Airport operators send guards round miles of perimeter fence, day and night, in every weather. An integrator who equips such sites needs a four-wheeled outdoor mobile robot platform to do the rounds. For each airport he adds his own radios and detectors, so he wants a sheltered equipment bay with spare room, power and data. The robot carries a pan-and-tilt thermal camera, two all-round laser scanners, paired satellite antennas, warning lamps and cameras on every side.

It drives on tarmac, gravel and mown grass. It takes the same track nightly, so it must not tear the turf. People work near it: they need a stop button at standing reach and a radio stop, and it must hold on a slope without power. With a flat battery it must still be towable, and its fuses must be reachable in the field.

This is a premium product; reliability counts before price. The maker is a small sheet-metal and machining shop. Ten a year cannot pay for injection moulds, and its largest printed plastic piece is much narrower than the vehicle.

| Need | Target or limit |
|---|---|
| Built | 10 a year |
| Length, width with wheels straight, height | At most 1,700, 1,200, 1,650 mm |
| Mass without added equipment | At most 350 kg |
| Added equipment | 20 kg |
| Ground clearance, standing | At least 100 mm |
| Wheel travel, up and down | At least 25 mm each |
| Level speed | At least 1.5 m/s |
| Slope, climb and hold | 30% |
| Turning circle over the body | At most 4.5 m |
| Running time | 8 h at a mean 500 W |
| Site charger | 58 V, 30 A, with pilot contact |
| Thermal camera's eye | At least 1,250 mm up |
| Satellite antennas | At least 750 mm apart |
| Push on the front | 1,000 N |
| Hand load at the end of the sensor support | 300 N down |
| Weather | Rain and road spray |

The designer's answer:

**What the patrol asks of each wheel**

My first mass estimate is 260 kg. The pieces as drawn add up to nearer 299 kg, still to be weighed, so I calculate with 320 kg including the added equipment. That puts 320 × 9.81 / 4 = 785 N on each wheel. For potholes I take three times that, 2.4 kN.

A 30% slope pulls back with 3,139 × 0.287 = 901 N. Rolling on grass adds about 150 N. At a tyre radius of 230 mm each of four driven wheels needs 1,051 × 0.23 / 4 = 60 N m.

**Turning without tearing the grass**

Skid steering is the simplest choice: no kingpins and no rods. But the tyres must be dragged sideways. With friction of 0.7 and axles 385 mm from the middle, the drag is 0.7 × 3,139 × 0.385 = 846 N m. Across a track of 880 mm that takes 110 N m at each wheel, nearly twice the slope's demand, and it scrapes the turf every time.

Steering only the front wheels spares the grass. With the inner wheel at 25°, though, the front corner sweeps a circle of about 5.4 m. That misses the limit.

So both axles steer, in opposite senses, about a centre midway between them. The controller stops a degree short of the 31° crank stops, with the inner wheel near 24°. The turning centre then lies 385 / tan 24° + 360 = 1,225 mm from the robot's middle, and the rear flank sweeps about 3.7 m.

One crank on each axle pushes two crossed tie rods, one above it and one below. They give the inner wheel more angle. The match is not perfect: at the stops the outer wheel stands at 16.6°, where true geometry asks for about 14°. Whether that scrub marks the turf stays open. If it does, the controller must allow less lock on grass, for which the turning circle leaves room, or the crank and lever angles must change.

**Motors that stay on the chassis**

Hub motors would save the half shafts, but they add unsprung mass and flex their cables at every bump and turn. I fix all six motors inside the two axle boxes. No motor cable crosses a moving joint.

All six are the same 48 V, 750 W servo motor with brake and absolute encoder.

- Wheels: 2.4 × 40 × 0.9 = 86 N m continuous, against 60 needed. The 172 N m peak stays under the reducer's 200 and the half shaft's 400. Speed is 3,000 / 40 = 75 rpm, or 1.8 m/s. The 4 N m brake holds about 160 N m at the wheel; the slope asks for 52.
- Steering: turning a standing tyre takes roughly 0.7 × 785 × 0.1 = 55 N m, so 110 N m for two even if geared one to one. The drive gives 2.4 × 70 × 0.9 = 151 N m. Its 302 N m peak is just over the reducer's 300, so the controller's current limit holds it to 95%, or 287.

Should that limit fail at a lock stop, the full peak torque lands 40 mm from the crank's axis: 302 / 0.04 = 7.6 kN. The stop is therefore a strut whose foot lies in line with that thrust.

**Wishbones, knuckles and springs**

Double wishbones, 225 mm from pivot to ball joint, swing 7.5° each way for 29 mm at the wheel. They are milled from 25.4 mm 6061 plate. Forming or casting tools would not pay at forty of each a year. In a pothole the lower one bends at the damper with 2.36 kN × 95 mm = 224 N m, or about 39 MPa at the drilled section.

The damper's leverage is 0.527. A 54 N/mm spring, compressed 21 mm at rest, gives 1,145 N, which carries 603 N at the wheel. Most of the remaining 182 N is the weight of the wheel itself.

Pivots run on dry polymer bushes over stainless sleeves, and the ball joints are PTFE-lined, so none of these needs greasing. Each knuckle is milled from a 6061 block round a sealed hub bearing. The hub is turned from C45, and the levers and cranks are cut from S355.

The damper's upper ears are welded, and welding moves their gap. I set them 25 mm apart for a 24 mm eye and fill the rest with a shim picked at assembly.

**A welded box with the battery low down**

A steel tube frame would need separate floors and splash walls. Folded 5052 sheet is frame and enclosure at once. At 4.76 mm it weighs little more than half as much per area as 3.04 mm steel. The axle sides are 7.94 mm because reducers, pivots and dampers all hang on them. The front and rear boxes are the same, turned round.

The battery stores 51.2 V × 100 Ah = 5.1 kWh, and eight hours at 500 W use 4.0. At 45 kg it belongs in a tub between the axles. On the deck it would sit 350 mm higher and fill the equipment bay. The price is service: the mast stands over it, so the mast comes off, complete on its bridge, before the battery comes out.

**Seeing all round from one mast**

Scanners on the roof would look straight into the mast's foot. A raised carrier puts them about 1.2 m up, one on each side, so that each covers the side that the mast hides from the other.

A straight crossbar would lie under the camera's view to both sides. I sweep two arms back, 125.5° from the nose, with 251° in front between their middle lines. The antennas, 518 mm out, stand 2 × 518 × sin 125.5° = 843 mm apart.

The mast is 101.6 × 3.175 mm 6061 tube. A hand load of 300 N at 548 mm bends it with 164 N m, 7 MPa in the plain tube. Cable holes near the top remove about a quarter of the wall, which it can afford.

The arms are harder. A 6.35 mm carrier plate lies on two welded spars. Just past the spars' ends the plate alone takes 21 N m. In 3.42 mm sheet, like the spars, that would be about 80 MPa, with a local peak estimated near 150 MPa. Welding softens 5052 to a yield of roughly 90 MPa, so the thin plate would stay bent. The thicker one brings the peak down to 150 × (3.42 / 6.35)² = 44 MPa, for about 1 kg more on top of the mast. A hand on the wing's very tip, 605 mm out, could raise that to 44 × 127 / 70 = 80 MPa, too near the yield for an estimate.

**A body without injection moulds**

Large, smooth panels are vacuum-formed ASA with drafted walls. Panels with only parallel bends, the roof hatch and tail panel, are cut flat and bent hot. Corners with lamp pockets and screw posts are sintered PA12, parted at the body's creases to fit the chamber.

ASA grows in the sun. A side panel 979 mm long, held at the two bosses nearest the robot's middle, moves about 1.5 mm at its front end and 2.1 mm at its rear over 40 K. The end gaps are 2 mm at the panel's rim and, with its draft, nearly 4 mm beside the neighbouring mouldings.

The bumper is folded 3.04 mm steel on two steel brackets. A 1,000 N push between screws 188 mm apart gives 47 N m. Spread over the face, that is 155 MPa even without help from the folds, against a yield of 235. At the face's end, 72 mm outside the screws, the same sum gives 72 N m and 237 MPa, so there the folds must help.

**Power, data and stopping**

Sealed boxes are bought and screwed to the drained deck with their plugs toward the middle. Sixty-nine cables run in tiers above the deck, detachable at both ends. A small board of our own switches lamps and fans. Its CAN, supply and output sockets differ, so a lead fits only its own kind.

The robot's own cables take six data ports and every plug on the fuse box's inner side, which would leave the integrator's radios and detectors nothing to plug into. So the network switch has eight ports. The two spare ones carry 12 V fused at 1 A each, which brings the switch and all that it feeds to 69 + 24 = 93 W, or 7.8 A on a supply fused at 10 A. Heavier equipment takes the battery's 51.2 V from a spare outlet on the fuse box's outer side, fused at 5 A. The 1.1 kWh left after eight hours lets all the added equipment together draw a mean of 140 W at most, while the battery is new and warm. The longer switch takes 34 mm of the bay's room.

The stop button stands on the sensor wing behind the camera, about 1.3 m up. It and the radio stop feed a two-channel relay that removes torque and drops the brakes. A TOW key position lifts the wheel brakes from a separate 24 V supply. The steering brakes stay on, so a robot that stops in a turn cannot yet be towed straight.

**Building and servicing it**

The chassis is welded first. Then come pivot bars, drives, cranks, suspension, side panels, battery, electronics, mast and wing. The wing's leads are plugged in while the bay is open; the roof and end mouldings close it, and the wheels go on last. Two screws free the roof hatch over the fuses and brake release. The top cover is slotted behind the mast, so it lifts and draws off forward once the hatch, the plinth and the end mouldings that lap over it are off.

**Check against the brief**

| Target | Verdict |
|---|---|
| 10 a year | Met: no piece needs an injection mould |
| Length, width, height | Met: 1,530, 1,085, 1,488 mm; at full lock the tyres spread to about 1.2 m |
| Mass | Met on the 299 kg estimate; to be weighed |
| 20 kg equipment | Weight met: included in the wheel and drive loads. Spare power and data met: one outlet at 51.2 V, 5 A, and two data ports with 12 V, 1 A. Room to be tested with each customer's equipment |
| Clearance | Met standing: 122 mm; 93 mm at full bump |
| Wheel travel | Met: 29 mm each way |
| Speed, slope | Met: 1.8 m/s; 86 N m against 60 to climb, 160 against 52 to hold |
| Turning circle | Met: 3.7 m |
| Running time | Met with a new, warm battery: 4.0 of 5.1 kWh; what frost and age leave is to be worked out |
| Charger | Met: 58 V, 30 A socket with pilot |
| Camera, antennas | Met: 1,419 mm up; 843 mm apart |
| Front push | Met in the middle: 155 MPa against 235; for a push on one end the folds' share is to be calculated before release, then tested |
| Hand load | Met 548 mm out: about 44 MPa against a yield of 90; to be tested at the spars' ends. Not shown at the wing's tip: the shell's share must be worked out, or the spars lengthened |
| Towing | Open: the steering brakes need a release too, and the wheels a way to straighten through the 70:1 reducers; then to be tested |
| Turf, weather, stopping, fuse access | To be tested |
| Price | Not costed |

On the first build I will also check the tight room between deck and side panels and between both spars and the scanner plates, and break the sheet edges that hands can reach.

design.py (build123d, millimetres) builds the pieces and their assembly, and ends with product, the parts list, where each made piece names the folder of its shop programs. Its other words: bodies: what moves as one, the first standing still; joins: how the copies of a body hold; joints: a tree, each at 0 in the pose drawn; stops: copies that meet at the end of a range; loops: pins that close a linkage; couples: gears, screws, belts and cables; rolls: how it runs on the floor; springs: their two ends; cables: drawn only; order: each copy with the way it comes from, and how far; show: about six seconds of the product at work; along: threaded on before the wire is fixed; bends: pressed aside as the other moves; yearly: how many are made in a year; spec: the ratings, loads, sizes and flows of such a product; drives: what moves each axis; tools: tool points with their payload. Part 1 of 5:

FILE: design.py
"""Four-wheel-drive, four-wheel-steer patrol robot with a sensor wing on a mast. X forward, Y left, Z up, origin on the ground between the wheels."""

import functools
import math

from build123d import *


# ---- Running gear ----
WHEELBASE, TRACK = 770, 880
TYRE_D, TYRE_W = 460, 204
TREAD_PITCHES, TREAD_DEPTH, TREAD_GROOVE = 40, 4, 4
AXLE_X, AXLE_Z = WHEELBASE / 2, TYRE_D / 2
KINGPIN_Y = 360
WHEEL_Y = TRACK / 2 - KINGPIN_Y  # wheel's middle plane, outward from the kingpin
PIVOT_Y, JOINT_Z = 135, 80  # wishbone pivots; ball joints above and below the axle
ARM_L = KINGPIN_Y - PIVOT_Y
ARM_T, ARM_TIP_T, ARM_TIP_R, ARM_THIN_Y, EYE_W = 25.4, 19, 24, 180, 20
BAR_L, BAR_W, BAR_H, BAR_BOLT_X = 100, 30, 40, 16  # pivot bar
DOWEL_D, DOWEL_L, DOWEL_DEPTH, DOWEL_PRESS, DOWEL_HOLE, BAR_DOWEL_X = 8, 18, 10, 0.02, 8.1, 38  # ISO 2338; they take the shear off the bolts
BUSH_D, BUSH_FLANGE_D, BUSH_FLANGE_T, BUSH_PRESS = 18, 24, 1, 0.06  # dry-running polymer flanged bush 16 x 18 x 21, ISO 3547
PIN_D, PIN_BORE, PIN_HEAD_T, PIN_SEAT, PIN_TAP = 16, 10.5, 6, 6, 23.2  # stainless sleeve that an M10 screw clamps into the pivot bar
PIN_PLAY, PIN_FLOAT = 0.04, 0.2  # in its seat; at the end of its bush
EYE_X = BAR_L / 2 + 2  # inner faces of a wishbone's eyes
UPPER_BAR_X = -66  # the upper wishbone trails, to pass the damper
BALL_D, BALL_W, BALL_RING_W, BALL_SPACER, BALL_PRESS = 30, 16, 12, 6, 0.04  # spherical plain bearing 12 x 30 x 16, ISO 12240-1 K
CLIP_GROOVE_D, CLIP_GROOVE_W, CLIP_T = 31.4, 1.3, 1.2  # DIN 472 circlip 30 x 1.2
DAMPER_EYE_W, DAMPER_FORK, DAMPER_HOLE, DAMPER_ARM_Y, DAMPER_TOP_Z = 24, 24.2, 12.5, 130, 440  # each eye is clamped in a fork by an M12 screw
SHIM_BORE, SHIM_D, SHIM_T = 12, 18, 1  # DIN 988 shim beside the upper eye, picked in steps of 0.1 to fill the welded fork
EAR_FACES = (-DAMPER_EYE_W / 2, DAMPER_EYE_W / 2 + SHIM_T)  # inner faces of that fork, from the damper's axis
EAR_LEAD = 1  # chamfer at its mouth
FLANK_X, PRONG_W, PRONG_R, DAMPER_TAP = 30, 10, 15, 23.5
DAMPER_X, PRONG_X = FLANK_X + DAMPER_FORK / 2, FLANK_X + DAMPER_FORK + PRONG_W
SPRING_D, SPRING_WIRE, SPRING_COILS, SPRING_SEAT, SPRING_CAP = 54, 8, 8, 131, 48
SWING = 7.5  # wishbone angle for 29 mm of bump or droop
KNUCKLE_X, KNUCKLE_Z, KNUCKLE_Y0, KNUCKLE_Y1 = 48, 42, 27, 68  # bearing block
EAR_W, EAR_Y0, EAR_Y1, EAR_Z0, EAR_R = 40, -18, 42, 46, 10
EAR_Z1 = JOINT_Z - BALL_W / 2 - BALL_SPACER
BEARING_ID, BEARING_OD, BEARING_W, BEARING_SHOULDER_D, BEARING_PRESS = 30, 60.03, 37, 55, 0.04  # hub bearing DAC30600337
RETAINER_T, RETAINER_HOLES = 3.04, [(x, z) for x in (-26, 26) for z in (-32, 32)]
HUB_FLANGE_D, HUB_FLANGE_Y, HUB_FACE_Y, HUB_PILOT_D, HUB_END_Y = 128, 77, 89, 60, 96
HUB_NECK_D, HUB_HEX, HUB_RELIEF_D, HUB_RELIEF_L, HUB_PRESS = 42, 19, 24, 20, 0.02
WHEEL_PCD, DISC_T = 101.6, 4  # 4 x 4 inch wheel pattern
LUG_PITCH, LUG_BOSS_H, LUG_SEAT_D, LUG_HOLE, LUG_CONE = 1.5, 8, 21, 14, 30  # M12 x 1.5 wheel bolts on 60 degree seats
STUB_END_Y, HUB_WASHER = 124, (17, 40, 6)
INNER_JOINT_Y, YOKE_R, YOKE_GAP, YOKE_BASE, CROSS_D = 160, 26, 17, 24, 15  # drive shaft
BELL_R, BELL_MOUTH, RACE_R, CV_BALL_D, CV_BALLS = 32, 12, 21, 10, 6  # constant-velocity joint on the kingpin
DRIVE_FLANGE_D, DRIVE_FLANGE_Y, DRIVE_FLANGE_T, DRIVE_PCD = 90, 116, 8, 74.5  # DIN 90 shaft flange, 4 x M8

# ---- Steering: one crank and two tie rods on each axle ----
LEVER_T = 12.7
LEVER_BALL, LEVER_BOLTS = (80, 72), [(x, 55) for x in (-39, 39)]
RING_DOWEL_D, RING_DOWEL_BORE, RING_DOWEL_L = 10, 8.3, 14  # hollow dowels round the lever's screws take the shear
CRANK_X, CRANK_BALL, CRANK_PCD, CRANK_R = 106, (66, -16), 44, 30
LOCK_FACE = (32, 48)  # the stretch of the crank's flank that lands on a stop at each lock, clear of the tie rods
LOCK_FOOT_X0, LOCK_FOOT_X1 = -42, -2  # the stop's foot on the side plate, in line with the thrust, between wheel reducer and boot spigot
ROD_END_W, ROD_END_L, ROD_SPACER, TIE_ROD_D, TIE_ROD_GAP, TIE_ROD_TAP = 14, 48, 6, 16, 32, 22  # rod end M10, ISO 12240-4 K; half a turn of it sets the toe by 0.5 degrees
LEVER_Z, TIE_OFF = AXLE_Z - KNUCKLE_Z - LEVER_T / 2, LEVER_T / 2 + ROD_SPACER + ROD_END_W / 2  # levers and cranks lie in one plane, the rods this far off it
CRANK_Z = LEVER_Z - LEVER_T / 2
CRANK_LOCK = 31  # at the stops: inner wheel 25 degrees, outer 16.6; the controller stays a degree short
CRANK_POSE = (-14, 14)

# ---- Drives ----
GEAR_CASE, GEAR_CASE_W, GEAR_PILOT_D, GEAR_BOLT, GEAR_NECK = 110, 90, 100, 44, 115
STEER_CASE, STEER_CASE_H, STEER_PILOT_D, STEER_BOLT = 100, 90, 80, 40
MOTOR_SQ, MOTOR_PILOT_D, MOTOR_PCD, MOTOR_SHAFT_D, MOTOR_FLANGE_T = 80, 70, 90, 19, 8  # 80 mm servo flange
MOTOR_L, BRAKE_L, ENCODER_L = 110, 30, 18
MOTOR_NM, MOTOR_RPM, DRIVE_RATIO, STEER_RATIO, EFFICIENCY = 2.4, 3000, 40, 70, 0.9
STEER_PEAK = 287  # N m at the crank: the controller's current limit spares the reducer

# ---- Welded chassis ----
SHEET, PLATE, SIDE_T, TUB_WALL_T, STEEL_SHEET = 4.76, 6.35, 7.94, 3.42, 3.04
SHEET_R, PLATE_R, STEEL_R = 6, 10, 3.5  # inside bend radii
DECK_Z = 515
DECK_TOP = DECK_Z + SHEET
DECK_Y, DECK_LIP_Z, DECK_LIP_LOW = 500, 632, 600
DECK_PLAN = [(724, 0), (724, 245, 20), (674, 425, 20), (480, 484, 40), (396, 484), (396, 510), (-560, 510), (-560, 484), (-596, 484, 10), (-622, 460, 10), (-667, 290, 20), (-667, 0)]
TUB_X, TUB_Z, TUB_MOUTH_Y = 96, 165, 470  # a hand reaches the trims' screws at each end of the battery
BOX_Y, BOX_Z, BOX_END = 112, 130, 580
BOX_IN = BOX_Y - SIDE_T
SHELF_Z, SHELF_X0, DRAIN_D = 235, 57, 10
HATCH_X, HATCH, HATCH_T, HATCH_SCREW = 109, (138, 130), 3.04, (50, 76)  # opening under the steering crank
SPIGOT_X, SPIGOT_D, SPIGOT_WALL, SPIGOT_L = 139, 54, 3, 13  # a tie rod's way through the side plate, and the seat of its gaiter
BOOT_L, BOOT_FOLDS, BOOT_FOLD, BOOT_CUFF = 110, 9, 12, 2  # 240 long with its folds pulled flat; the rod moves 34 each way
BARS = [(0, AXLE_Z - JOINT_Z), (UPPER_BAR_X, AXLE_Z + JOINT_Z)]  # lower and upper wishbone
MOUNT_BOLTS = [(550, 275), (550, 345)]
TOW_EYE_D, NOSE_EYE, TAIL_EYE = 25, (722, 260), (-622, 322)  # for a tow hook or lashing, in both legs of the bumper mounts and the tail mount
BATTERY, BATTERY_BOLTS = (176, 720, 245), [(x, y) for x in (-60, 60) for y in (-320, 320)]
BRIDGE_X, BRIDGE_FOOT_X, BRIDGE_Y = 205, 256, 145
BRIDGE_BOLTS = [(x, y) for x in (-238, 238) for y in (-130, 130)]
BOW_T, BOW_R, BOW_FLANGE, BOW_FOOT, BOW_TOP_Y, BOW_LEG = 3.04, 4, 28, 33, 415, (440, 480)  # bows across the bay carry the roof
MAST_BOW, HOOD_BOW, REAR_BOW = (100, 80), (440, 50), (400, 55)  # distance from the mast, and depth
ROOF_PAD, ROOF_PAD_Y = (20, 3), 250
CLINCH, STANDOFF_HOLE, STANDOFF_L = {4: (5.4, 7.9, 2), 5: (6.4, 8.7, 2), 6: (8.7, 11, 4)}, 4.2, 12  # self-clinching nuts: hole, body, height
CLINCH_HOLE = CLINCH[6][0]

# ---- Body ----
BODY_Y, NOSE_X, TAIL_X, ROOF_Z = 530, 742, -683, 735
BELT_Z0, BELT_Z1, SHOULDER_Z, ROOF_Y = 598, 638, 670, 432
NOSE_Y, TAIL_Y = 250, 293  # nose and tail are parted at these creases, to fit the sintering chamber
TAPER_X, SIDE_END_X, RAIL_END_X = 405, -578, -304
PLAN = [(NOSE_X, 0), (NOSE_X, NOSE_Y), (680, 462), (TAPER_X, BODY_Y), (SIDE_END_X, BODY_Y), (-632, 478), (TAIL_X, TAIL_Y), (TAIL_X, 0)]
HOOD_X, BROW_Z, TAIL_BREAK_Z, TAIL_LEAN, TAIL_BAND_Z = 285, 626, 680, 30, 687
WALL, COVER_T, COVER_SINK, SEAM = 3, 4, 4, 0.5  # mouldings lap over the top cover
GAP = 2  # between the ends of panels, which grow in the sun
CHEEK_SEAM_X, GROOVE = 562, 1.2
EDGE_R, COVER_R, DRAFT, COVER_END_X, COVER_NOSE_X, COVER_TAIL_X = 8, 20, 4, -655, 642, -612
HOOD_EDGE = [(628, 0), (628, 250), (600, 300), (578, 446, 15), (560, 500), (TAPER_X, 560), (TAPER_X - 20, 560), (TAPER_X - 20, 0)]
BROW_LINE = [(NOSE_X + 20, 516), (NOSE_X - 2, 516), (680, 534), (CHEEK_SEAM_X, 542), (442, 594), (TAPER_X, BELT_Z0)]
CHIN_LINE = [(0, 375), (230, 375), (460, 470), (490, 501), (506, 508), (BODY_Y + 10, 510)]
TAIL_LINE = [(0, 621), (215, 621), (335, 558), (BODY_Y + 10, 566)]
TAIL_CHIN_LINE = [(215, 463), (479, 518), (BODY_Y + 10, 523)]
CAP_KINK_X, CAP_TIP_X, CAP_ROOF_X = -479, -400, -590
ROOF_DIP, DIP_DEPTH, DIP_RAMP = [(170, 178), (-50, 470), (-300, 470), (-125, 178)], 3.5, 14
SHOULDER_DIP = (-20, -262)
RIB_T, GLUE_LINE, RIB_OUTER, RIB_INNER = 3, 0.1, ((-95, 156), (CAP_ROOF_X, 425)), ((-211, 82), (CAP_ROOF_X, 264))
LID_EDGE, LID_CREST_X = [(-212, 118), (-575, TAIL_Y), (-700, TAIL_Y)], -650  # roof hatch; its seams lie under the ribs
LID_SCREWS = [(16 - REAR_BOW[0], y) for y in (-184, 184)]
PANEL_T, PANEL_R, PANEL_DEPTH, SKIRT_Z = 3.5, 8, BODY_Y - DECK_Y, 172
SILL_H, SILL_RAMP, SILL_OUT, RIM_GAP = 22, 20, 7, 0.15
ARCH, ARCH_R, ARCH_LIP = [(120, 219), (122, 402), (245, 514)], 60, 26  # edge of a wheel opening
TRIM_T, TRIM_EDGE = 8, [(215, 571, 70), (66, 430, 90), (63, 275, 60), (102, 219)]
TRIM_TIPS = {"front": [(521, 508), (521, 530, 6), (443, 568, 20)], "rear": [(529, 522), (529, 535, 6), (465, 571, 20)]}
TRIM_SLANT = 35  # of a trim's chord, which is its own X
TRIM_BOSSES, TRIM_BOSS_D = [(80, 300), (270, 548), (375, 548)], 12
PANEL_HOLES = (13, 15, 15)  # round them: the side panel is held in the middle and slides at its ends
RAIL_WALL, RAIL_R, RAIL_HOLES = 2, 3, (-290, 0, 290)
POST_D, POST_WEB, INSERT_D, INSERT_L = 18, 6, 6, 10  # screw posts with M5 inserts
PILOT_D, PILOT_L = 4, 20  # for 4.8 tapping screws
TAB_W, TAB_T, TAB_RIB, LEDGE_W = 24, 5, 4, 10  # ribbed tabs under the deck; the ledge under the hood's edge
NOSE_POSTS = [((700, y), 0, 525, 565) for y in (-140, 140)]  # place, heading of its web, web from and to
BROW_POSTS = [((672, 268), 0, 545, 600), ((545, 448), 76, 562, 605)]
TAIL_POSTS = [((-640, y), 180, 624, 636) for y in (-150, 150)]
CAP_POSTS = [((-628, 340), 165, 568, 610), ((-598, 420), 165, 570, 610), ((-500, 465), 90, 604, 636)]
HEADLAMP, HEADLAMP_Z, TAIL_LAMP, TAIL_LAMP_Z = (200, 80, 24), 580, (140, 72, 18), 635  # lamp pockets: wide, high, deep
VISOR_L, VISOR_OUT, VISOR_ROOT = 120, 14, 12  # lips over and under each tail lamp
NOSE_CAMERA_Z, TAIL_CAMERA_Z, BEACON_X, PUCK_X = 566, 547, -590, -333
UNIT_PITCH, UNIT_CABLE_D = 44, 20  # two M4 screws and a hole for the plug behind each lamp, camera and antenna
UNIT_RING, CAMERA_RING, UNIT_CORD = 56, 120, 2  # O-rings round the holes under what stands in the rain
TAIL_T, TAIL_PROFILE = 5, [(TAIL_X, 620.5), (TAIL_X, 465), (-661, 267), (-586, 188)]  # ends short of the axle box
TAIL_SHAPE = [(0, 630), (215 - GAP, 630), (215 - GAP, 455, 10), (174, 284, 20), (167, 180), (0, 180)]
BUMPER_PROFILE, BUMPER_Y = [(746, 410), (805, 410), (776, 215), (690, 160)], 166
BUMPER_BOLTS, CHEEK_FOLD = [(y, down) for y in (-94, 94) for down in (54, 158)], 45
SOCKET_AT = (655, 262)  # charging socket on the left bumper mount

# ---- Mast and sensor wing ----
MAST_D, MAST_WALL = 101.6, 3.175  # 4 x 1/8 inch tube
FLANGE_D, FLANGE_T, FLANGE_BORE, FLANGE_PCD, FLANGE_BOLTS, HARNESS_HOLE = 160, 12.7, 80, 130, 6, 70
BRIDGE_TOP = ROOF_Z - COVER_T
PLINTH, PLINTH_R, PLINTH_EDGE_R = (420, 310, 45), 40, 13
PLINTH_SCREW, PLINTH_SEAT, PLINTH_BORE = (165, 112), 14, 10.5  # capped screws
WING_Z, WING_TOP, WING_TIP_Z, WING_BOTTOM = 1254, 1268, 1234, 1185
WING_LAP, WING_STEP = 8, 3.6  # the top's skirt hangs over the bottom shell, which is set in by this much
CARRIER_Z, WING_SHEET, CARRIER_HALF, CARRIER_TIP, SPAR_V = 1246, 3.42, 70, (562, 36), 52  # welded frame: carrier, two spars and hub plate
HUB_PLATE_D, HUB_PLATE_BORE, LIDAR_PLATE = 212, 100, (70, 140)
CARRIER_TOP, HUB_PLATE_Z = CARRIER_Z + PLATE, WING_BOTTOM + WALL  # past the spars' ends the carrier bears a hand's load alone
SWEEP, WING_NOSE_X, WING_NOSE_R, WING_TIP, WING_TIP_R, NOTCH_R = 125.5, 138, 90, 605, 55, 60
WING_HALF, WING_TAPER, WING_DRAFT, WING_EDGE_R = 150, 0.125, 12, 7  # an arm's half width at the mast, and its loss a millimetre
PILLARS = {"Camera": 60, "Lamp": 50, "Antenna": 25, "Arm": 30}  # M4 hexagon spacers between the carrier and the shells
BELLY_Z = CARRIER_Z - PILLARS["Arm"] - WING_SHEET - WALL
BELLY = [(135, WING_BOTTOM, 150), (260, BELLY_Z - 5, 400), (335, BELLY_Z, 400), (470, BELLY_Z, 12), (484, WING_TIP_Z, 8)]  # an arm's underside
AMBER_U, LIDAR_U, GNSS_U, ARM_SCREW_V = 279, 398, 518, 62
BLISTER_U, BLISTER_R, BLISTER_H = 540, 27, 7  # under each tip
WEEP_D, NOTCH_WEEP_X, COLLAR_WEEP_R, COLLAR_RIM_R = 4, -150, 75, 104  # drain holes; the collar's rim lies against the belly
CAMERA_CONE, AMBER_CONE, GNSS_CONE = (110, 84, "Camera"), (76, 59, "Lamp"), (56, 48, "Antenna")  # foot radius, top radius, spacers inside
STICK_Z, STICK_L, STICK_D, STICK_BEND, STICKS = 1202, 100, 10, 60, [(-24, -42), (-8, -18), (8, 18), (24, 42)]  # antennas in the wing's notch: bearing, twist
SMA_D, SMA_PITCH, SMA_HOLE, SMA_L = 6.35, 0.706, 6.5, 9  # SMA bulkhead, 1/4-36 UNS
COLLAR_Z, COLLAR_R0, COLLAR_R1, COLLAR_CAMERA_Z, COLLAR_SEAT_R = 1116, 117, 136, 1151, 110
COLLAR_SCREWS, COLLAR_SCREW_R, COLLAR_CABLE_D = (-25, 115), 96, 12  # two halves close round the mast; its cameras have M8 plugs
CAMERA_R, CAMERA_BASE_H, TILT_H, CAMERA_SLOT, PAN_POSE = 69, 8, 104, 33, -35
STOP_X, PANEL_HOLE = -152, 22.3  # stop button on the wing behind the camera, 1.3 m up; IEC 60947-5-1 mounting hole

# ---- Sealed boxes in the drained bay over the deck, their plugs toward the middle: X and Y of that face, then width, depth, height, number of plugs ----
UNIT_Y, SERVICE_Y = 250, 108  # the outer rows; what stands under the roof hatch
UNITS = {
    "Router": ([(150, UNIT_Y)], (70, 100, 32), 3),
    "Computer": ([(315, UNIT_Y)], (200, 200, 80), 11),
    "Network switch": ([(517, UNIT_Y)], (154, 80, 36), 9),  # its first two ports are spare
    "Drive controller": ([(195, -UNIT_Y), (-195, -UNIT_Y)], (160, 180, 44), 8),
    "Steering controller": ([(370, -UNIT_Y)], (130, 140, 40), 7),
    "Navigation receiver": ([(500, -UNIT_Y)], (70, 90, 32), 3),
    "Radio stop receiver": ([(592, -UNIT_Y)], (56, 90, 32), 1),
    "Safety relay": ([(-360, -UNIT_Y)], (112, 110, 45), 7),
    "Converter 24 V": ([(-155, UNIT_Y)], (80, 130, 42), 3),
    "Converter 12 V": ([(-263, UNIT_Y)], (80, 130, 42), 3),
    "Contactor": ([(-371, UNIT_Y)], (70, 70, 72), 3),
    "Fuse box": ([(-524, -SERVICE_Y)], (170, 150, 60), 9),
    "Brake release unit": ([(-488, SERVICE_Y)], (72, 100, 60), 4),
}
UNIT_FOOT, UNIT_FOOT_T, PLUG_Z, PLUG_D, PLUG_L = 12, 3, 19, 15, 12
BOARD, BOARD_AT, BOARD_INSET = (150, 90, 1.6), (-516, 300), 5
CASE, CASE_R, CASE_RIM, CASE_RIM_H, CASE_CORD = (172, 112, 58), 10, 8, 7, 3  # sealed cover over the board
CASE_EARS = [(x, y) for x in (-60, 0, 60) for y in (-62, 62)]
BOARD_PLUGS = [(x, -35) for x in range(-60, 49, 12)] + [(58, -16)]  # CAN, nine switched outputs, supply
CASE_SOCKETS = [(-60 + 12 * k, (-33, -9)[k % 2]) for k in range(len(BOARD_PLUGS))]  # one for each, in two rows
M12_HOLE, M12_THREAD_L, M12_H = 16.2, 9, 15  # M12 panel socket, IEC 61076-2-101 for CAN and -111 for power, on an M16 x 1.5 neck
BOARD_LAMP, LIGHT_PIPE = (2, 25), (5, 46)  # status lamp, seen through the cover
FANS, FAN, FAN_PITCH = [(640, 0), (-624, 0)], (60, 25), 50  # in at the nose, out at the tail
SWITCH_Y, SWITCH_Z = 220, 652  # keyed isolator on the left of the rear fascia, key switch on the right
DECK_CABLE_D, DECK_CABLE_AT = 28, (SOCKET_AT[0], 79)

PITCH = {3: 0.5, 4: 0.7, 5: 0.8, 6: 1, 8: 1.25, 10: 1.5, 12: 1.75, 16: 2}
TAP_DRILL = {3: 2.5, 4: 3.3, 5: 4.2, 6: 5, 8: 6.8, 10: 8.5, 12: 10.2}
CLEAR = {3: 3.4, 4: 4.5, 5: 5.5, 6: 6.6, 8: 9, 10: 11, 12: 13}
UP, DOWN = (Align.CENTER, Align.CENTER, Align.MIN), (Align.CENTER, Align.CENTER, Align.MAX)
TOP, SIDE, END = Plane.XY, Plane.XZ, Plane.YZ
CUT, COMMON = Mode.SUBTRACT, Mode.INTERSECT
X, Y, Z = Vector(1, 0, 0), Vector(0, 1, 0), Vector(0, 0, 1)
FAR = 1500


# ======== Drawing aids ========


def tan(degrees):
    return math.tan(math.radians(degrees))


def polar(radius, degrees):
    return radius * math.cos(math.radians(degrees)), radius * math.sin(math.radians(degrees))


def circle_of(diameter, count, start=0):
    return [polar(diameter / 2, start + 360 * k / count) for k in range(count)]


def square_of(a, b=None):
    return [(i * a, j * (b or a)) for i in (-1, 1) for j in (-1, 1)]


def both(half, across=1):
    """A half outline and its mirror image; across is the coordinate that changes sign."""
    side = [p for p in half if p[across]]
    return side + [tuple(-v if k == across else v for k, v in enumerate(p)) for p in reversed(side)]


def at(point, normal=Z):
    """A place on a face, with its Z along the outward normal."""
    return Plane(origin=point, z_dir=normal).location


def outline(points, plane=TOP):
    """A closed sketch through (u, v) corners; a third number rounds that corner."""
    with BuildSketch(plane) as sketch:
        Polygon(*[p[:2] for p in points], align=None)
        for u, v, radius in (p for p in points if len(p) > 2):
            fillet(sketch.vertices().sort_by_distance((u, v, 0))[0], radius)
    return sketch.sketch


def prism(points, plane, start=-FAR, end=FAR):
    """An outline drawn on TOP, SIDE or END and run from start to end along Z, Y or X."""
    way = -plane.z_dir if plane is SIDE else plane.z_dir
    with BuildPart() as part:
        extrude(outline(points, Plane(way * start, plane.x_dir, plane.z_dir)), end - start, dir=way)
    return part.part


def turned(profile, arc=360):
    """A (radius, z) profile turned about Z."""
    with BuildPart() as part:
        revolve(outline(profile, SIDE).faces(), Axis.Z, arc)
    return part.part


def shifted(line, distance, closed=False):
    """The corners of a line that runs parallel, to its left."""
    points, out = [Vector(*p[:2]) for p in line], []
    for k, p in enumerate(points):
        before = p - points[k - 1] if k or closed else points[1] - p
        after = points[(k + 1) % len(points)] - p if k < len(points) - 1 or closed else before
        a, b = Z.cross(before.normalized()), Z.cross(after.normalized())
        q = p + (a + b) * (distance / (1 + a.dot(b)))
        out.append((q.X, q.Y, before.cross(after).Z))
    return out


def strip(line, thickness, radius):
    """The section of a sheet that lies to the left of a line and is bent at its corners with that inside radius."""
    def rounded(distance, inner):
        corners = shifted(line, distance)
        return [(u, v, radius + thickness * (turn * inner < 0)) if abs(turn) > 1e-9 else (u, v) for u, v, turn in corners]
    return rounded(0, -1) + rounded(thickness, 1)[::-1]


def shrunk(points, distance):
    """An anticlockwise outline moved inward, its corner radii following."""
    return [(u, v, p[2] - distance * math.copysign(1, turn)) if len(p) > 2 else (u, v) for (u, v, turn), p in zip(shifted(points, distance, True), points)]


def holes(diameter, depth, places):
    with Locations(*places):
        Cylinder(diameter / 2, depth, align=DOWN, mode=CUT)


def tapped(size, depth, places):
    """Blind threads, with their tap drill three pitches deeper."""
    holes(size, depth, places)
    holes(TAP_DRILL[size], depth + 3 * PITCH[size], places)


def seats(diameter, depth, places, lead=0.5):
    """Bores with a lead-in chamfer."""
    holes(diameter, depth, places)
    with Locations(*places):
        Cone(diameter / 2, diameter / 2 + lead, lead, align=DOWN, mode=CUT)


def bosses(diameter, height, places):
    with Locations(*places):
        Cylinder(diameter / 2, height, align=UP)


def block(x0, x1, y0, y1, z0, z1, mode=Mode.ADD):
    with Locations((x0, y0, z0)):
        Box(x1 - x0, y1 - y0, z1 - z0, align=Align.MIN, mode=mode)


def unit_seat(seat, pitch=UNIT_PITCH, wall=WALL, cable=UNIT_CABLE_D):
    """Two screw holes and a cable hole in the wall under a lamp, camera or antenna."""
    holes(CLEAR[4], wall + 1, [seat * Pos(x * pitch / 2, 0) for x in (-1, 1)])
    holes(cable, wall + 1, [seat])


def round_floor(part, rim, radius):
    """Rounds the edges between the walls of a dish, which rise from its rim at height rim, and its floor."""
    on_rim = lambda face: any(abs(v.Z - rim) < 1e-3 for v in face.vertices())
    walls = {edge for face in part.faces() if on_rim(face) for edge in face.edges()}
    fillet([edge for face in part.faces() if not on_rim(face) for edge in face.edges() if edge in walls], radius)


def mirrored(part):
    with BuildPart() as other:
        add(mirror(part, Plane.XZ, mode=Mode.PRIVATE))
    return other.part


# ======== The faceted skin, from which the body panels are cut ========


def facet(a, b, z, lean=0):
    """The plane over the plan edge from a to b, leaning in from height z."""
    out = (Vector(*b) - Vector(*a)).cross(Z).normalized()
    return Plane((*a, z), z_dir=out + Z * tan(lean))


SKIN_TOP = ROOF_Z + COVER_SINK
SHOULDER = facet(PLAN[3], PLAN[4], SHOULDER_Z, math.degrees(math.atan2(BODY_Y - ROOF_Y, SKIN_TOP - SHOULDER_Z)))
HOOD = Plane((HOOD_X, 0, SKIN_TOP), z_dir=(SKIN_TOP - BROW_Z, 0, NOSE_X - HOOD_X))
CHEEK_TOP = Vector(HOOD_X, ROOF_Y + 8, SKIN_TOP)
CHEEK = Plane(CHEEK_TOP, z_dir=(Vector(*PLAN[3], BELT_Z1) - CHEEK_TOP).cross(Vector(*PLAN[2], BELT_Z1 - 4) - CHEEK_TOP) * -1)
FACETS = [
    Plane.XY.offset(SKIN_TOP), HOOD, SHOULDER, CHEEK,
    *[facet(a, b, 0) for a, b in zip(PLAN, PLAN[1:])],
    *[facet(a, b, TAIL_BREAK_Z, TAIL_LEAN) for a, b in zip(PLAN[4:], PLAN[5:])],
]
COVER_FACETS = [  # draft for the forming tool, and room for the tail lamps
    facet(PLAN[3], PLAN[4], BELT_Z1, DRAFT),
    facet((COVER_END_X - COVER_SINK, 1), (COVER_END_X - COVER_SINK, 0), BELT_Z1, DRAFT),
    facet((-585, 505), (COVER_END_X - COVER_SINK, TAIL_Y + 10), BELT_Z1, DRAFT),
]


@functools.cache
def core(depth, cover=False):
    """The sharp-edged body whose facets lie depth under the skin."""
    with BuildPart() as part:
        block(-FAR, FAR, -FAR, FAR, BELT_Z0 - 40 if cover else 340, FAR)
        for plane in FACETS + COVER_FACETS * cover:
            origin, normal = plane.offset(-depth).origin, plane.z_dir
            for side in (1, -1) if abs(normal.Y) > 1e-6 else (1,):
                split(bisect_by=Plane((origin.X, side * origin.Y, origin.Z), z_dir=(normal.X, side * normal.Y, normal.Z)), keep=Keep.BOTTOM)
    return part.solid()


@functools.cache
def skin(inset=0.0):
    return core(EDGE_R).offset_3d([], EDGE_R - inset, kind=Kind.ARC)


@functools.cache
def shell():
    with BuildPart() as part:
        add(skin())
        add(skin(WALL), mode=CUT)
    return part.part


def hollow(points, plane, floor):
    """A shallow dip under a facet, floor deep, with ramps all round."""
    rise = 2 * DIP_DEPTH
    with BuildPart() as part:
        loft([outline(shrunk(points, DIP_RAMP), plane.offset(-floor)), outline(shrunk(points, -DIP_RAMP), plane.offset(rise - floor))], ruled=True)
    return part.part


@functools.cache
def cover_core():
    """The sharp-edged body COVER_R under the top cover, with the dips in its roof and shoulders."""
    slope = Plane((0, ROOF_Y, SKIN_TOP), X, SHOULDER.z_dir)
    front, rear = SHOULDER_DIP
    down = [(front + 10, -45), (front - 45, 170), (rear + 35, 170), (rear - 20, -45)]
    with BuildPart() as part:
        add(core(COVER_SINK + COVER_R, True))
        for points, plane in ((ROOF_DIP, Plane.XY.offset(SKIN_TOP)), (down, slope)):
            dip = hollow(points, plane, COVER_SINK + COVER_R + DIP_DEPTH)
            add([dip, mirrored(dip)], mode=CUT)
    return part.solid()


def cover_body(inset=0.0):
    """The solid under the top cover's outer face, or inset under it."""
    return cover_core().offset_3d([], COVER_R - inset, kind=Kind.ARC)


def lamp_seat(a, b, z, size, start):
    """The floor of a lamp pocket in the facet from a to b: Z outward, X level."""
    along = (Vector(*b) - Vector(*a)).normalized()
    out = along.cross(Z)
    return Plane(Vector(*a, z) + along * (start + size[0] / 2) - out * size[2], along, out)


HEADLAMP_SEAT = lamp_seat(PLAN[1], PLAN[2], HEADLAMP_Z, HEADLAMP, 13)
TAIL_LAMP_SEAT = lamp_seat(PLAN[5], PLAN[6], TAIL_LAMP_Z, TAIL_LAMP, 42)
NOSE_CAMERA_SEAT = Plane((NOSE_X, 0, NOSE_CAMERA_Z), Y, X).location
TAIL_CAMERA_SEAT = Plane((TAIL_X, 0, TAIL_CAMERA_Z), -Y, -X).location
KEY_SEAT, ISOLATOR_SEAT = at((TAIL_X, -SWITCH_Y, SWITCH_Z), -X), Plane((TAIL_X + WALL, SWITCH_Y, SWITCH_Z), Y, X).location
BEACON_SEAT, PUCK_SEAT = Pos(BEACON_X, 0, ROOF_Z), Pos(PUCK_X, 0, ROOF_Z)
PLINTH_SCREWS = square_of(*PLINTH_SCREW)


def lamp_pocket(seat, size):
    wide, high, deep = size
    with BuildPart() as cup:
        extrude(outline([(*p, 10 + WALL) for p in both([(wide / 2 + WALL, high / 2 + WALL), (-wide / 2 - WALL, high / 2 + WALL)])], seat.offset(-WALL)), deep + WALL, dir=seat.z_dir)
        add(skin(WALL / 2), mode=COMMON)
    add(cup.part)
    extrude(outline([(*p, 10) for p in both([(wide / 2, high / 2), (-wide / 2, high / 2)])], seat), deep + 10, dir=seat.z_dir, mode=CUT)
    unit_seat(seat.location, 2 * UNIT_PITCH)


def webs(places):
    """Webs from screw places out to the wall: place, heading, width, from and to."""
    with BuildPart() as part:
        for place, heading, wide, z0, z1 in places:
            with Locations(Pos(*place) * Rot(0, 0, heading)):
                block(0, 120, -wide / 2, wide / 2, z0, z1)
        add(skin(WALL / 2), mode=COMMON)
    return part.part


def posts(places):
    """Posts that stand on the deck and take a screw from below, in a brass insert."""
    add(webs([(place, heading, POST_WEB, z0, z1) for place, heading, z0, z1 in places]))
    for place, _, _, top in places:
        bosses(POST_D, top - DECK_TOP, [(*place, DECK_TOP)])
    feet = [at((*p[0], DECK_TOP), -Z) for p in places]
    holes(INSERT_D, INSERT_L, feet)
    holes(CLEAR[5], 2 * INSERT_L, feet)


def tabs(places, lower_edge):
    """Tabs under the deck, clamped by the same screws; two ribs brace each against the wall."""
    heel, half = -TAB_W / 2, TAB_W / 2
    rib = [(heel, DECK_Z), (heel, DECK_Z - 12), (90, DECK_Z - 100), (90, DECK_Z)]
    with BuildPart() as part:
        for place, heading, _, _ in places:
            with Locations(Pos(*place) * Rot(0, 0, heading)):
                block(heel, 90, -half, half, DECK_Z - TAB_T, DECK_Z)
                add([prism(rib, SIDE, y, y + TAB_RIB) for y in (-half, half - TAB_RIB)])
        add(skin(WALL / 2), mode=COMMON)
        add(prism(above(lower_edge, 2), END), mode=COMMON)
    add(part.part)
    holes(CLEAR[5], TAB_T, [(*p[0], DECK_Z) for p in places])


def above(line, lift=0):
    return [(u, v + lift) for u, v in line] + [(line[-1][0], FAR), (line[0][0], FAR)]


def below(line, lift=0):
    return [(u, v + lift) for u, v in line] + [(line[-1][0], 0), (line[0][0], 0)]


# ======== Body panels ========

COVER_BORE = FLANGE_D + 8
LID_OPENING = [p[:2] for p in shifted(LID_EDGE, -GAP)]
COVER_SLOT = both([(COVER_BORE / 2, COVER_BORE / 2, COVER_BORE / 2 - 1), (LID_EDGE[0][0] + GAP, COVER_BORE / 2), (LID_EDGE[0][0] + GAP, LID_OPENING[0][1] - 0.5, 5), *LID_OPENING[1:]])


def make_top_cover():
    """Open from the mast to the tail, so that it lifts and draws off forward with the mast in place."""
    with BuildPart() as part:
        add(cover_body())
        add(cover_body(COVER_T), mode=CUT)
        block(COVER_TAIL_X, COVER_NOSE_X, -FAR, FAR, BELT_Z1 + SEAM, FAR, COMMON)
        add(prism(COVER_SLOT, TOP), mode=CUT)
        holes(CLEAR[6], 10, [(*p, ROOF_Z) for p in PLINTH_SCREWS])
    return part.part


def make_roof_hatch():
    """Sheet, bent hot at the tail; it lifts out with both ribs over the fuses and the brake release."""
    with BuildPart() as part:
        add(prism(strip([(LID_EDGE[0][0], ROOF_Z), (LID_CREST_X, ROOF_Z), (COVER_END_X, TAIL_BAND_Z + SEAM)], COVER_T, COVER_R - COVER_T), SIDE))
        add(prism(both(LID_EDGE), TOP), mode=COMMON)
        holes(CLEAR[5], COVER_T, [(*p, ROOF_Z) for p in LID_SCREWS])
        for seat in (BEACON_SEAT, PUCK_SEAT):
            unit_seat(seat, wall=COVER_T)
    return part.part


def make_roof_rib():
    """Raised strip from the plinth to a rear corner."""
    with BuildPart() as part:
        add(prism([RIB_OUTER[0], *[(x + GAP, y) for x, y in (RIB_OUTER[1], RIB_INNER[1])], RIB_INNER[0], (RIB_OUTER[0][0], RIB_INNER[0][1])], TOP, 0, RIB_T))
        with BuildSketch():
            RectangleRounded(PLINTH[0] + 2, PLINTH[1] + 4, PLINTH_R + 1)
        extrude(amount=RIB_T, mode=CUT)
        holes(CLEAR[5], RIB_T, [(*LID_SCREWS[1], RIB_T)])
    return part.part


def brow(y0, y1):
    add(shell())
    add(prism(above(BROW_LINE), SIDE, y0, y1), mode=COMMON)
    add(prism(both(HOOD_EDGE), TOP, BELT_Z1), mode=CUT)


@functools.cache
def cheek_seam():
    """The joint line down each side of the nose."""
    with BuildPart() as part:
        block(CHEEK_SEAM_X - GROOVE / 2, CHEEK_SEAM_X + GROOVE / 2, ROOF_Y, BODY_Y, 0, BELT_Z1)
        add(skin(GROOVE), mode=CUT)
    return part.part


def hood_ledge():
    """Carries the front edge of the top cover."""
    under, wall = HOOD.offset(-COVER_SINK - COVER_T - SEAM / 2), COVER_NOSE_X + WALL
    z = under.origin.Z - (COVER_NOSE_X - under.origin.X) * under.z_dir.X / under.z_dir.Z
    with BuildPart() as part:
        add(prism([(COVER_NOSE_X - LEDGE_W, z), (COVER_NOSE_X - LEDGE_W, z - WALL), (wall + WALL, z - WALL), (wall + WALL, ROOF_Z), (wall, ROOF_Z), (wall, z)], SIDE, 20 - NOSE_Y, NOSE_Y - 20))
        add(skin(WALL / 2), mode=COMMON)
    return part.part


def make_front_fascia():
    with BuildPart() as part:
        brow(-NOSE_Y, NOSE_Y)
        add(hood_ledge())
        posts(NOSE_POSTS)
        unit_seat(NOSE_CAMERA_SEAT)
    return part.part


@functools.cache
def make_left_lamp_corner():
    with BuildPart() as part:
        brow(NOSE_Y + GAP, FAR)
        add(cheek_seam(), mode=CUT)
        posts(BROW_POSTS)
        lamp_pocket(HEADLAMP_SEAT, HEADLAMP)
    return part.part


def make_right_lamp_corner():
    return mirrored(make_left_lamp_corner())


def chin(y0, y1, places):
    lower_edge = both(CHIN_LINE, 0)[len(CHIN_LINE) - 1:] + CHIN_LINE[1:]
    add(shell())
    add(prism(below(BROW_LINE, -SEAM), SIDE, y0, y1), mode=COMMON)
    add(prism(above(lower_edge), END), mode=COMMON)
    tabs(places, lower_edge)


def make_chin():
    with BuildPart() as part:
        chin(-NOSE_Y, NOSE_Y, NOSE_POSTS)
    return part.part


@functools.cache
def make_left_chin_corner():
    with BuildPart() as part:
        chin(NOSE_Y + GAP, FAR, BROW_POSTS)
        add(cheek_seam(), mode=CUT)
    return part.part


def make_right_chin_corner():
    return mirrored(make_left_chin_corner())


def inner_wall(x1, y0, y1, z0, z1):
    """A wall from the skin of the tail forward to x1, under or beside the roof hatch."""
    with BuildPart() as part:
        block(-FAR, x1, y0, y1, z0, z1)
        add(skin(WALL / 2), mode=COMMON)
    return part.part


def make_rear_fascia():
    with BuildPart() as part:
        add(shell())
        add(prism(both([*TAIL_LINE, (BODY_Y + 10, TAIL_BAND_Z)], 0), END, -FAR, COVER_END_X), mode=COMMON)
        block(-FAR, 0, -TAIL_Y, TAIL_Y, 0, FAR, COMMON)
        add(inner_wall(LID_CREST_X + WALL, -TAIL_Y, TAIL_Y, TAIL_BAND_Z - WALL, TAIL_BAND_Z))
        posts(TAIL_POSTS)
        holes(PANEL_HOLE, WALL, [KEY_SEAT, ISOLATOR_SEAT])
    return part.part


@functools.cache
def make_left_tail_cap():
    lower_edge = [(RAIL_END_X - GAP, BELT_Z0), (CAP_KINK_X, BELT_Z0), (SIDE_END_X, TAIL_LINE[-1][1]), (SIDE_END_X, 0), (-FAR, 0)]
    upper_edge = [(-FAR, FAR), (CAP_TIP_X, FAR), (CAP_TIP_X, SHOULDER_Z), (RAIL_END_X - GAP, BELT_Z1)]
    roof_edge = [(CAP_TIP_X + 12, BODY_Y + 5), (CAP_ROOF_X, 448, 12), (CAP_ROOF_X, 0), (0, 0), (0, BODY_Y + 5)]
    edge, face = TAIL_LAMP[1] / 2, TAIL_LAMP[2]
    visor = [(edge, face - 2.5), (edge, face + VISOR_OUT, 2), (edge + 5, face + VISOR_OUT, 2), (edge + VISOR_ROOT, face - 2.5)]
    with BuildPart() as part:
        add(shell())
        add(prism(lower_edge + upper_edge, SIDE, TAIL_Y + GAP), mode=COMMON)
        add(prism(above(TAIL_LINE), END), mode=COMMON)
        add(prism(roof_edge, TOP, SHOULDER_Z - 2), mode=CUT)
        add(inner_wall(COVER_TAIL_X - GAP, TAIL_Y + GAP, TAIL_Y + GAP + WALL, TAIL_BAND_Z - WALL, FAR))
        posts(CAP_POSTS)
        lamp_pocket(TAIL_LAMP_SEAT, TAIL_LAMP)
        with Locations(TAIL_LAMP_SEAT), Locations(Rot(0, 0, 0), Rot(0, 0, 180)):
            add(prism(visor, END, -VISOR_L / 2, VISOR_L / 2))
    return part.part


def make_right_tail_cap():
    return mirrored(make_left_tail_cap())


@functools.cache
def make_left_tail_corner():
    with BuildPart() as part:
        add(shell())
        add(prism(below(TAIL_LINE, -SEAM), END, -FAR, SIDE_END_X), mode=COMMON)
        add(prism(above(TAIL_CHIN_LINE), END), mode=COMMON)
        tabs(CAP_POSTS[:2], TAIL_CHIN_LINE)
    return part.part


def make_right_tail_corner():
    return mirrored(make_left_tail_corner())


def make_tail_panel():
    """Sheet, bent hot at the knee and at the waist."""
    with BuildPart() as part:
        add(prism(strip(TAIL_PROFILE, TAIL_T, 30), SIDE, -BODY_Y, BODY_Y))
        add(prism(both(TAIL_SHAPE, 0), END), mode=COMMON)
        unit_seat(TAIL_CAMERA_SEAT, wall=TAIL_T)
    return part.part


PANEL_ARCH = [p[:2] for p in shifted(ARCH, WALL + GAP)]
PANEL_ARCH_R = ARCH_R + WALL + GAP
SIDE_OUTLINE = [  # anticlockwise in X and Z
    (PANEL_ARCH[0][0], SKIRT_Z, 14), (*PANEL_ARCH[1], PANEL_ARCH_R), (ARCH[2][0], PANEL_ARCH[2][1] + 2, PANEL_ARCH_R), (TAPER_X - GAP, PANEL_ARCH[2][1], 12), (TAPER_X - GAP, BELT_Z0 - SEAM, 12),
    (CAP_KINK_X, BELT_Z0 - SEAM, 20), (SIDE_END_X + GAP, TAIL_LINE[-1][1] - SEAM, 12), (SIDE_END_X + GAP, TRIM_TIPS["rear"][0][1] + 6, 12),
    (-ARCH[2][0], PANEL_ARCH[2][1] + 2, PANEL_ARCH_R), (-PANEL_ARCH[1][0], PANEL_ARCH[1][1], PANEL_ARCH_R), (-PANEL_ARCH[0][0], SKIRT_Z, 14),
]
SIDE_HOLES = [(end * x, z) for end in (1, -1) for x, z in TRIM_BOSSES]


def side_body(inset, side, skirt=0):
    """The solid under a side panel's face, lying flat: X as on the robot, Z outward from the rim. A sill stands out along its foot."""
    points = SIDE_OUTLINE if side < 0 else [(x, -z, r) for x, z, r in reversed(SIDE_OUTLINE)]
    lean, sill = inset / math.cos(math.radians(DRAFT)), PANEL_DEPTH + SILL_OUT
    profile = [(0, -50), (FAR, -50), (FAR, PANEL_DEPTH), (SKIRT_Z + SILL_H + SILL_RAMP, PANEL_DEPTH, 20), (SKIRT_Z + SILL_H, sill, 20), (0, sill)]
    with BuildPart() as part:
        extrude(outline(shrunk(points, lean - skirt * tan(DRAFT)), TOP.offset(-skirt)), sill + skirt + 1, dir=Z, taper=DRAFT)
        add(prism([(-side * p[0], *p[1:]) for p in shrunk(profile, inset)], END), mode=COMMON)
        round_floor(part, -skirt, PANEL_R - inset)
    return part.part


def side_panel(side):
    with BuildPart() as part:
        add(side_body(0, side))
        add(side_body(PANEL_T, side, 1), mode=CUT)
        split(bisect_by=TOP.offset(RIM_GAP))
        for (x, z), diameter in zip(SIDE_HOLES, 2 * PANEL_HOLES):
            holes(diameter, PANEL_T, [(x, -side * z, PANEL_DEPTH)])
    return part.part


def make_left_side_panel():
    return side_panel(1)


def make_right_side_panel():
    return side_panel(-1)


def arch_trim(which, end):
    """Drawn on the left side, with a lip into the wheel well. The front one is mitred to follow the nose."""
    points = [ARCH[0], (*ARCH[1], ARCH_R), (*ARCH[2], ARCH_R), *TRIM_TIPS[which], *TRIM_EDGE]
    kink = math.degrees(math.atan2(BODY_Y - PLAN[2][1], PLAN[2][0] - TAPER_X))
    with BuildPart() as face:
        add(prism([(end * p[0], *p[1:]) for p in points], SIDE, BODY_Y, BODY_Y + TRIM_T))
        fillet(face.faces().sort_by(Axis.Y)[-1].edges(), TRIM_T / 2)
    with BuildPart() as lip:
        add(prism([(end * p[0], *p[1:]) for p in strip([*ARCH, TRIM_TIPS[which][0]], WALL, ARCH_R)], SIDE, BODY_Y - ARCH_LIP, BODY_Y))
        block(SIDE_END_X + 60, TAPER_X - 10, 0, FAR, ARCH[0][1] + 1, FAR, COMMON)
    with BuildPart() as part:
        add(face.part)
        if end > 0:
            corner, flat = Axis((TAPER_X, BODY_Y, 0), Z), part.part
            mitre = Plane(corner.position, z_dir=polar(1, -kink / 2))
            split(bisect_by=mitre, keep=Keep.BOTTOM)
            add(flat.rotate(corner, -kink).split(mitre))
        add(lip.part)
        feet = [at((end * x, DECK_Y, z), Y) for x, z in TRIM_BOSSES]
        bosses(TRIM_BOSS_D, PANEL_DEPTH, feet)
        holes(PILOT_D, PILOT_L, [foot * Rot(180, 0, 0) for foot in feet])
    with BuildPart() as level:
        add(part.part.rotate(Axis.Y, end * TRIM_SLANT))
    return level.part


@functools.cache
def make_left_front_trim():
    return arch_trim("front", 1)


@functools.cache
def make_left_rear_trim():
    return arch_trim("rear", -1)


def make_right_front_trim():
    return mirrored(make_left_front_trim())


def make_right_rear_trim():
    return mirrored(make_left_rear_trim())


RAIL_L, RAIL_H = TAPER_X - GAP - RAIL_END_X, BELT_Z1 - BELT_Z0
RAIL_X, RAIL_Z = RAIL_END_X + RAIL_L / 2, BELT_Z0 + RAIL_H / 2


def make_belt_rail():
    """Box section along X; its face at -Y lies on the deck's lip."""
    with BuildPart() as part:
        with BuildSketch(END):
            RectangleRounded(PANEL_DEPTH, RAIL_H, RAIL_R)
            RectangleRounded(PANEL_DEPTH - 2 * RAIL_WALL, RAIL_H - 2 * RAIL_WALL, RAIL_R - RAIL_WALL, mode=CUT)
        extrude(amount=RAIL_L / 2, both=True)
        holes(PILOT_D, RAIL_WALL + 1, [at((x, -PANEL_DEPTH / 2, 0), -Y) for x in RAIL_HOLES])
    return part.part


def slope_plane(upper, lower, out):
    """A face through two points of a side profile: origin at the upper, X across the robot, Z toward out."""
    down = (Vector(lower[0], 0, lower[1]) - Vector(upper[0], 0, upper[1])).normalized()
    return Plane((upper[0], 0, upper[1]), Y * out, (Y * out).cross(-down))


BUMPER_FACE = slope_plane(*BUMPER_PROFILE[1:3], 1)
TAIL_FACE = slope_plane(*TAIL_PROFILE[1:3], -1)


def make_bumper():
    """Folded plate with a top flange, a skid and two swept-back cheeks."""
    cheek_y, (out, back) = BUMPER_Y + 4, polar(36, CHEEK_FOLD)
    with BuildPart() as cheeks:
        extrude(outline(strip([(-cheek_y - out, back), (-cheek_y, 0), (cheek_y, 0), (cheek_y + out, back)], STEEL_SHEET, STEEL_R), Plane(BUMPER_FACE.from_local_coords((0, -9, 0)), Y, BUMPER_FACE.y_dir)), 183, dir=-BUMPER_FACE.y_dir)
    with BuildPart() as part:
        add(prism(strip(BUMPER_PROFILE[::-1], STEEL_SHEET, STEEL_R), SIDE, -BUMPER_Y, BUMPER_Y))
        add(cheeks.part)
        holes(CLEAR[6], STEEL_SHEET, [BUMPER_FACE.location * Pos(y, -down) for y, down in BUMPER_BOLTS])
    return part.part

# ======== Mast and sensor wing ========

MAST_Z0, MAST_Z1 = BRIDGE_TOP + FLANGE_T, HUB_PLATE_Z - FLANGE_T
FLANGE_HOLES = circle_of(FLANGE_PCD, FLANGE_BOLTS, 30)
MAST_CABLE_D, MAST_ENTRIES = 20, range(0, 360, 90)  # a hole behind each surround camera
MAST_CABLE_HOLES = [at((*polar(MAST_D / 2, a), COLLAR_CAMERA_Z - MAST_Z0), polar(1, a)) for a in MAST_ENTRIES]
ARMS = [Rot(0, 0, SWEEP), Rot(0, 0, -SWEEP)]


def make_mast_tube():
    with BuildPart() as part:
        with BuildSketch():
            Circle(MAST_D / 2)
            Circle(MAST_D / 2 - MAST_WALL, mode=CUT)
        extrude(amount=MAST_Z1 - MAST_Z0)
        holes(MAST_CABLE_D, 2 * MAST_WALL, MAST_CABLE_HOLES)
    return part.part


def make_mast_flange():
    with BuildPart() as part:
        Cylinder(FLANGE_D / 2, FLANGE_T, align=UP)
        holes(FLANGE_BORE, FLANGE_T, [(0, 0, FLANGE_T)])
        holes(CLEAR[6], FLANGE_T, [(*p, FLANGE_T) for p in FLANGE_HOLES])
    return part.part


def plinth_body(inset):
    with BuildPart() as part:
        with BuildSketch():
            RectangleRounded(PLINTH[0] - 2 * inset, PLINTH[1] - 2 * inset, PLINTH_R - inset)
        extrude(amount=PLINTH[2] - inset, taper=DRAFT)
        fillet(part.faces().sort_by(Axis.Z)[-1].edges(), PLINTH_EDGE_R - inset)
    return part.part


def make_plinth_half():
    places = [p for p in PLINTH_SCREWS if p[0] > 0]
    with BuildPart() as part:
        add(plinth_body(0))
        add(plinth_body(WALL), mode=CUT)
        split(bisect_by=Plane.YZ.offset(SEAM / 2))
        bosses(POST_D, PLINTH[2] - 1, places)
        holes(MAST_D + 1, PLINTH[2], [(0, 0, PLINTH[2])])
        holes(PLINTH_BORE, PLINTH[2] - PLINTH_SEAT, [(*p, PLINTH[2]) for p in places])
        holes(CLEAR[5], PLINTH[2], [(*p, PLINTH[2]) for p in places])
    return part.part


def half_width(u):
    return WING_HALF - WING_TAPER * u


def on_arm(u, v, arm=ARMS[0]):
    p = (arm * Pos(u, v)).position
    return p.X, p.Y


def wing_plan():
    """Anticlockwise from the nose: blunt nose, left arm, notch, right arm."""
    a, b = on_arm(0, -half_width(0)), on_arm(WING_TIP, -half_width(WING_TIP))
    c, d = on_arm(WING_TIP, half_width(WING_TIP)), on_arm(0, half_width(0))
    nose_y = a[1] + (WING_NOSE_X - a[0]) * (b[1] - a[1]) / (b[0] - a[0])
    notch_x = d[0] - d[1] * (c[0] - d[0]) / (c[1] - d[1])
    left = [(WING_NOSE_X, nose_y, WING_NOSE_R), (*b, WING_TIP_R), (*c, WING_TIP_R)]
    return left + [(notch_x, 0, NOTCH_R)] + [(x, -y, r) for x, y, r in reversed(left)]


def wing_walls(way, depth, inset, skirt):
    """The wing's outline drawn up or down from the seam, with draft."""
    lean = inset / math.cos(math.radians(WING_DRAFT)) - skirt * tan(WING_DRAFT)
    face = outline(shrunk(wing_plan(), lean), TOP.offset(WING_Z - way * skirt)).face()
    extrude(face if way > 0 else -face, depth + skirt, dir=Z * way, taper=WING_DRAFT)


def cone_top(cone):
    return CARRIER_TOP + PILLARS[cone[2]] + WALL


def pedestal(cone, inset):
    """A cone that blends into the wing's top."""
    foot, top, z = cone[0], cone[1], cone_top(cone)
    blend, skirt = min(14, z - WING_TOP), foot + 12
    profile = [(-skirt, WING_TOP - 10), (skirt + inset, WING_TOP - 10), (skirt + inset, WING_TOP), (foot, WING_TOP, blend / 2 + 3), (top, z, WALL + 2), (-skirt, z)]
    return turned([(max(p[0], 0), *p[1:]) for p in shrunk(profile, inset)])


CAMERA_SEAT = Pos(0, 0, cone_top(CAMERA_CONE))
AMBER_SEATS, GNSS_SEATS = ([arm * Pos(u, 0, cone_top(cone)) * Rot(0, 0, 90) for arm in ARMS] for u, cone in ((AMBER_U, AMBER_CONE), (GNSS_U, GNSS_CONE)))
LIDAR_SEATS = [arm * Pos(LIDAR_U, 0, BELLY_Z) * Rot(180, 0, 0) for arm in ARMS]
COLLAR_HOLES = [polar(COLLAR_SCREW_R, half + a) for half in (0, 180) for a in COLLAR_SCREWS]
ARM_HOLES = [on_arm(LIDAR_U, v, arm) for arm in ARMS for v in (-ARM_SCREW_V, ARM_SCREW_V)]
STOP_SEAT = Pos(STOP_X, 0, WING_TOP)
WING_WEEPS = [at((*on_arm(BLISTER_U, 0, arm), WING_TIP_Z - BLISTER_H), -Z) for arm in ARMS] + [at((NOTCH_WEEP_X, 0, WING_BOTTOM), -Z)]


def stick_seat(bearing, twist):
    """On the drafted wall of the notch between the arms."""
    tip, corner = (Vector(*p[:2]) for p in wing_plan()[2:4])
    centre, radius = corner.X - NOTCH_R / (tip - corner).normalized().Y, NOTCH_R + (WING_Z - STICK_Z) * tan(WING_DRAFT) + WING_STEP / math.cos(math.radians(WING_DRAFT))
    return Pos(centre, 0, STICK_Z) * Rot(0, 0, bearing) * Pos(radius, 0) * Rot(0, -90 - WING_DRAFT, 0) * Rot(0, 0, twist)


STICK_SEATS = [stick_seat(*stick) for stick in STICKS]


def wing_top_body(inset, skirt=0):
    with BuildPart() as part:
        wing_walls(1, WING_TOP - WING_Z - inset, inset, skirt)
        round_floor(part, WING_Z - skirt, WING_EDGE_R - inset)
        add(pedestal(CAMERA_CONE, inset))
        for u, cone in ((AMBER_U, AMBER_CONE), (GNSS_U, GNSS_CONE)):
            with Locations(*[arm * Pos(u, 0) for arm in ARMS]):
                add(pedestal(cone, inset))
    return part.part


def blister(inset):
    """A shallow dish under a wing's tip."""
    top, foot = WING_TIP_Z + 10, WING_TIP_Z - BLISTER_H
    profile = [(-BLISTER_R, foot), (BLISTER_R - BLISTER_H, foot, WALL + 4), (BLISTER_R + 10, top), (-BLISTER_R, top + 10)]
    return turned([(max(p[0], 0), *p[1:]) for p in shrunk(profile, inset)])


def wing_bottom_body(inset, skirt=0):
    """Deep round the mast; each arm thins in a sweep to its lidar, and steps up behind it."""
    profile = [(-FAR, WING_BOTTOM), *BELLY, (FAR, WING_TIP_Z), (FAR, FAR), (-FAR, FAR)]
    with BuildPart() as part:
        wing_walls(-1, WING_Z - WING_BOTTOM + 1, inset + WING_STEP, skirt)
        for turn in (SWEEP, -SWEEP):
            add(prism(shrunk(profile, inset), SIDE).rotate(Axis.Z, turn), mode=COMMON)
        round_floor(part, WING_Z + skirt, WING_EDGE_R - inset)
        with Locations(*[arm * Pos(BLISTER_U, 0) for arm in ARMS]):
            add(blister(inset))
    return part.part


def make_wing_top():
    with BuildPart() as part:
        add(wing_top_body(0, WING_LAP))
        add(wing_top_body(WALL, WING_LAP + 1), mode=CUT)
        holes(PANEL_HOLE, WALL, [STOP_SEAT])
        for turn in (0, 90):
            unit_seat(CAMERA_SEAT * Rot(0, 0, turn), 2 * UNIT_PITCH)
        for seat in AMBER_SEATS + GNSS_SEATS:
            unit_seat(seat)
    return part.part


def make_wing_bottom():
    with BuildPart() as part:
        add(wing_bottom_body(0))
        add(wing_bottom_body(WALL, 1), mode=CUT)
        split(bisect_by=TOP.offset(WING_Z - SEAM), keep=Keep.BOTTOM)
        holes(COVER_BORE, WALL, [(0, 0, WING_BOTTOM + WALL)])
        holes(CLEAR[4], WALL, [(*p, WING_BOTTOM + WALL) for p in COLLAR_HOLES] + [(*p, BELLY_Z + WALL) for p in ARM_HOLES])
        for seat in LIDAR_SEATS:
            unit_seat(seat)
        holes(SMA_HOLE, WALL + 2, [seat * Pos(0, 0, 1) for seat in STICK_SEATS])
        holes(WEEP_D, WALL, WING_WEEPS)
    return part.part


COLLAR_SEATS = [Plane((*polar(COLLAR_SEAT_R, a), COLLAR_CAMERA_Z), polar(1, a + 90), polar(1, a)).location for a in (0, 90)]
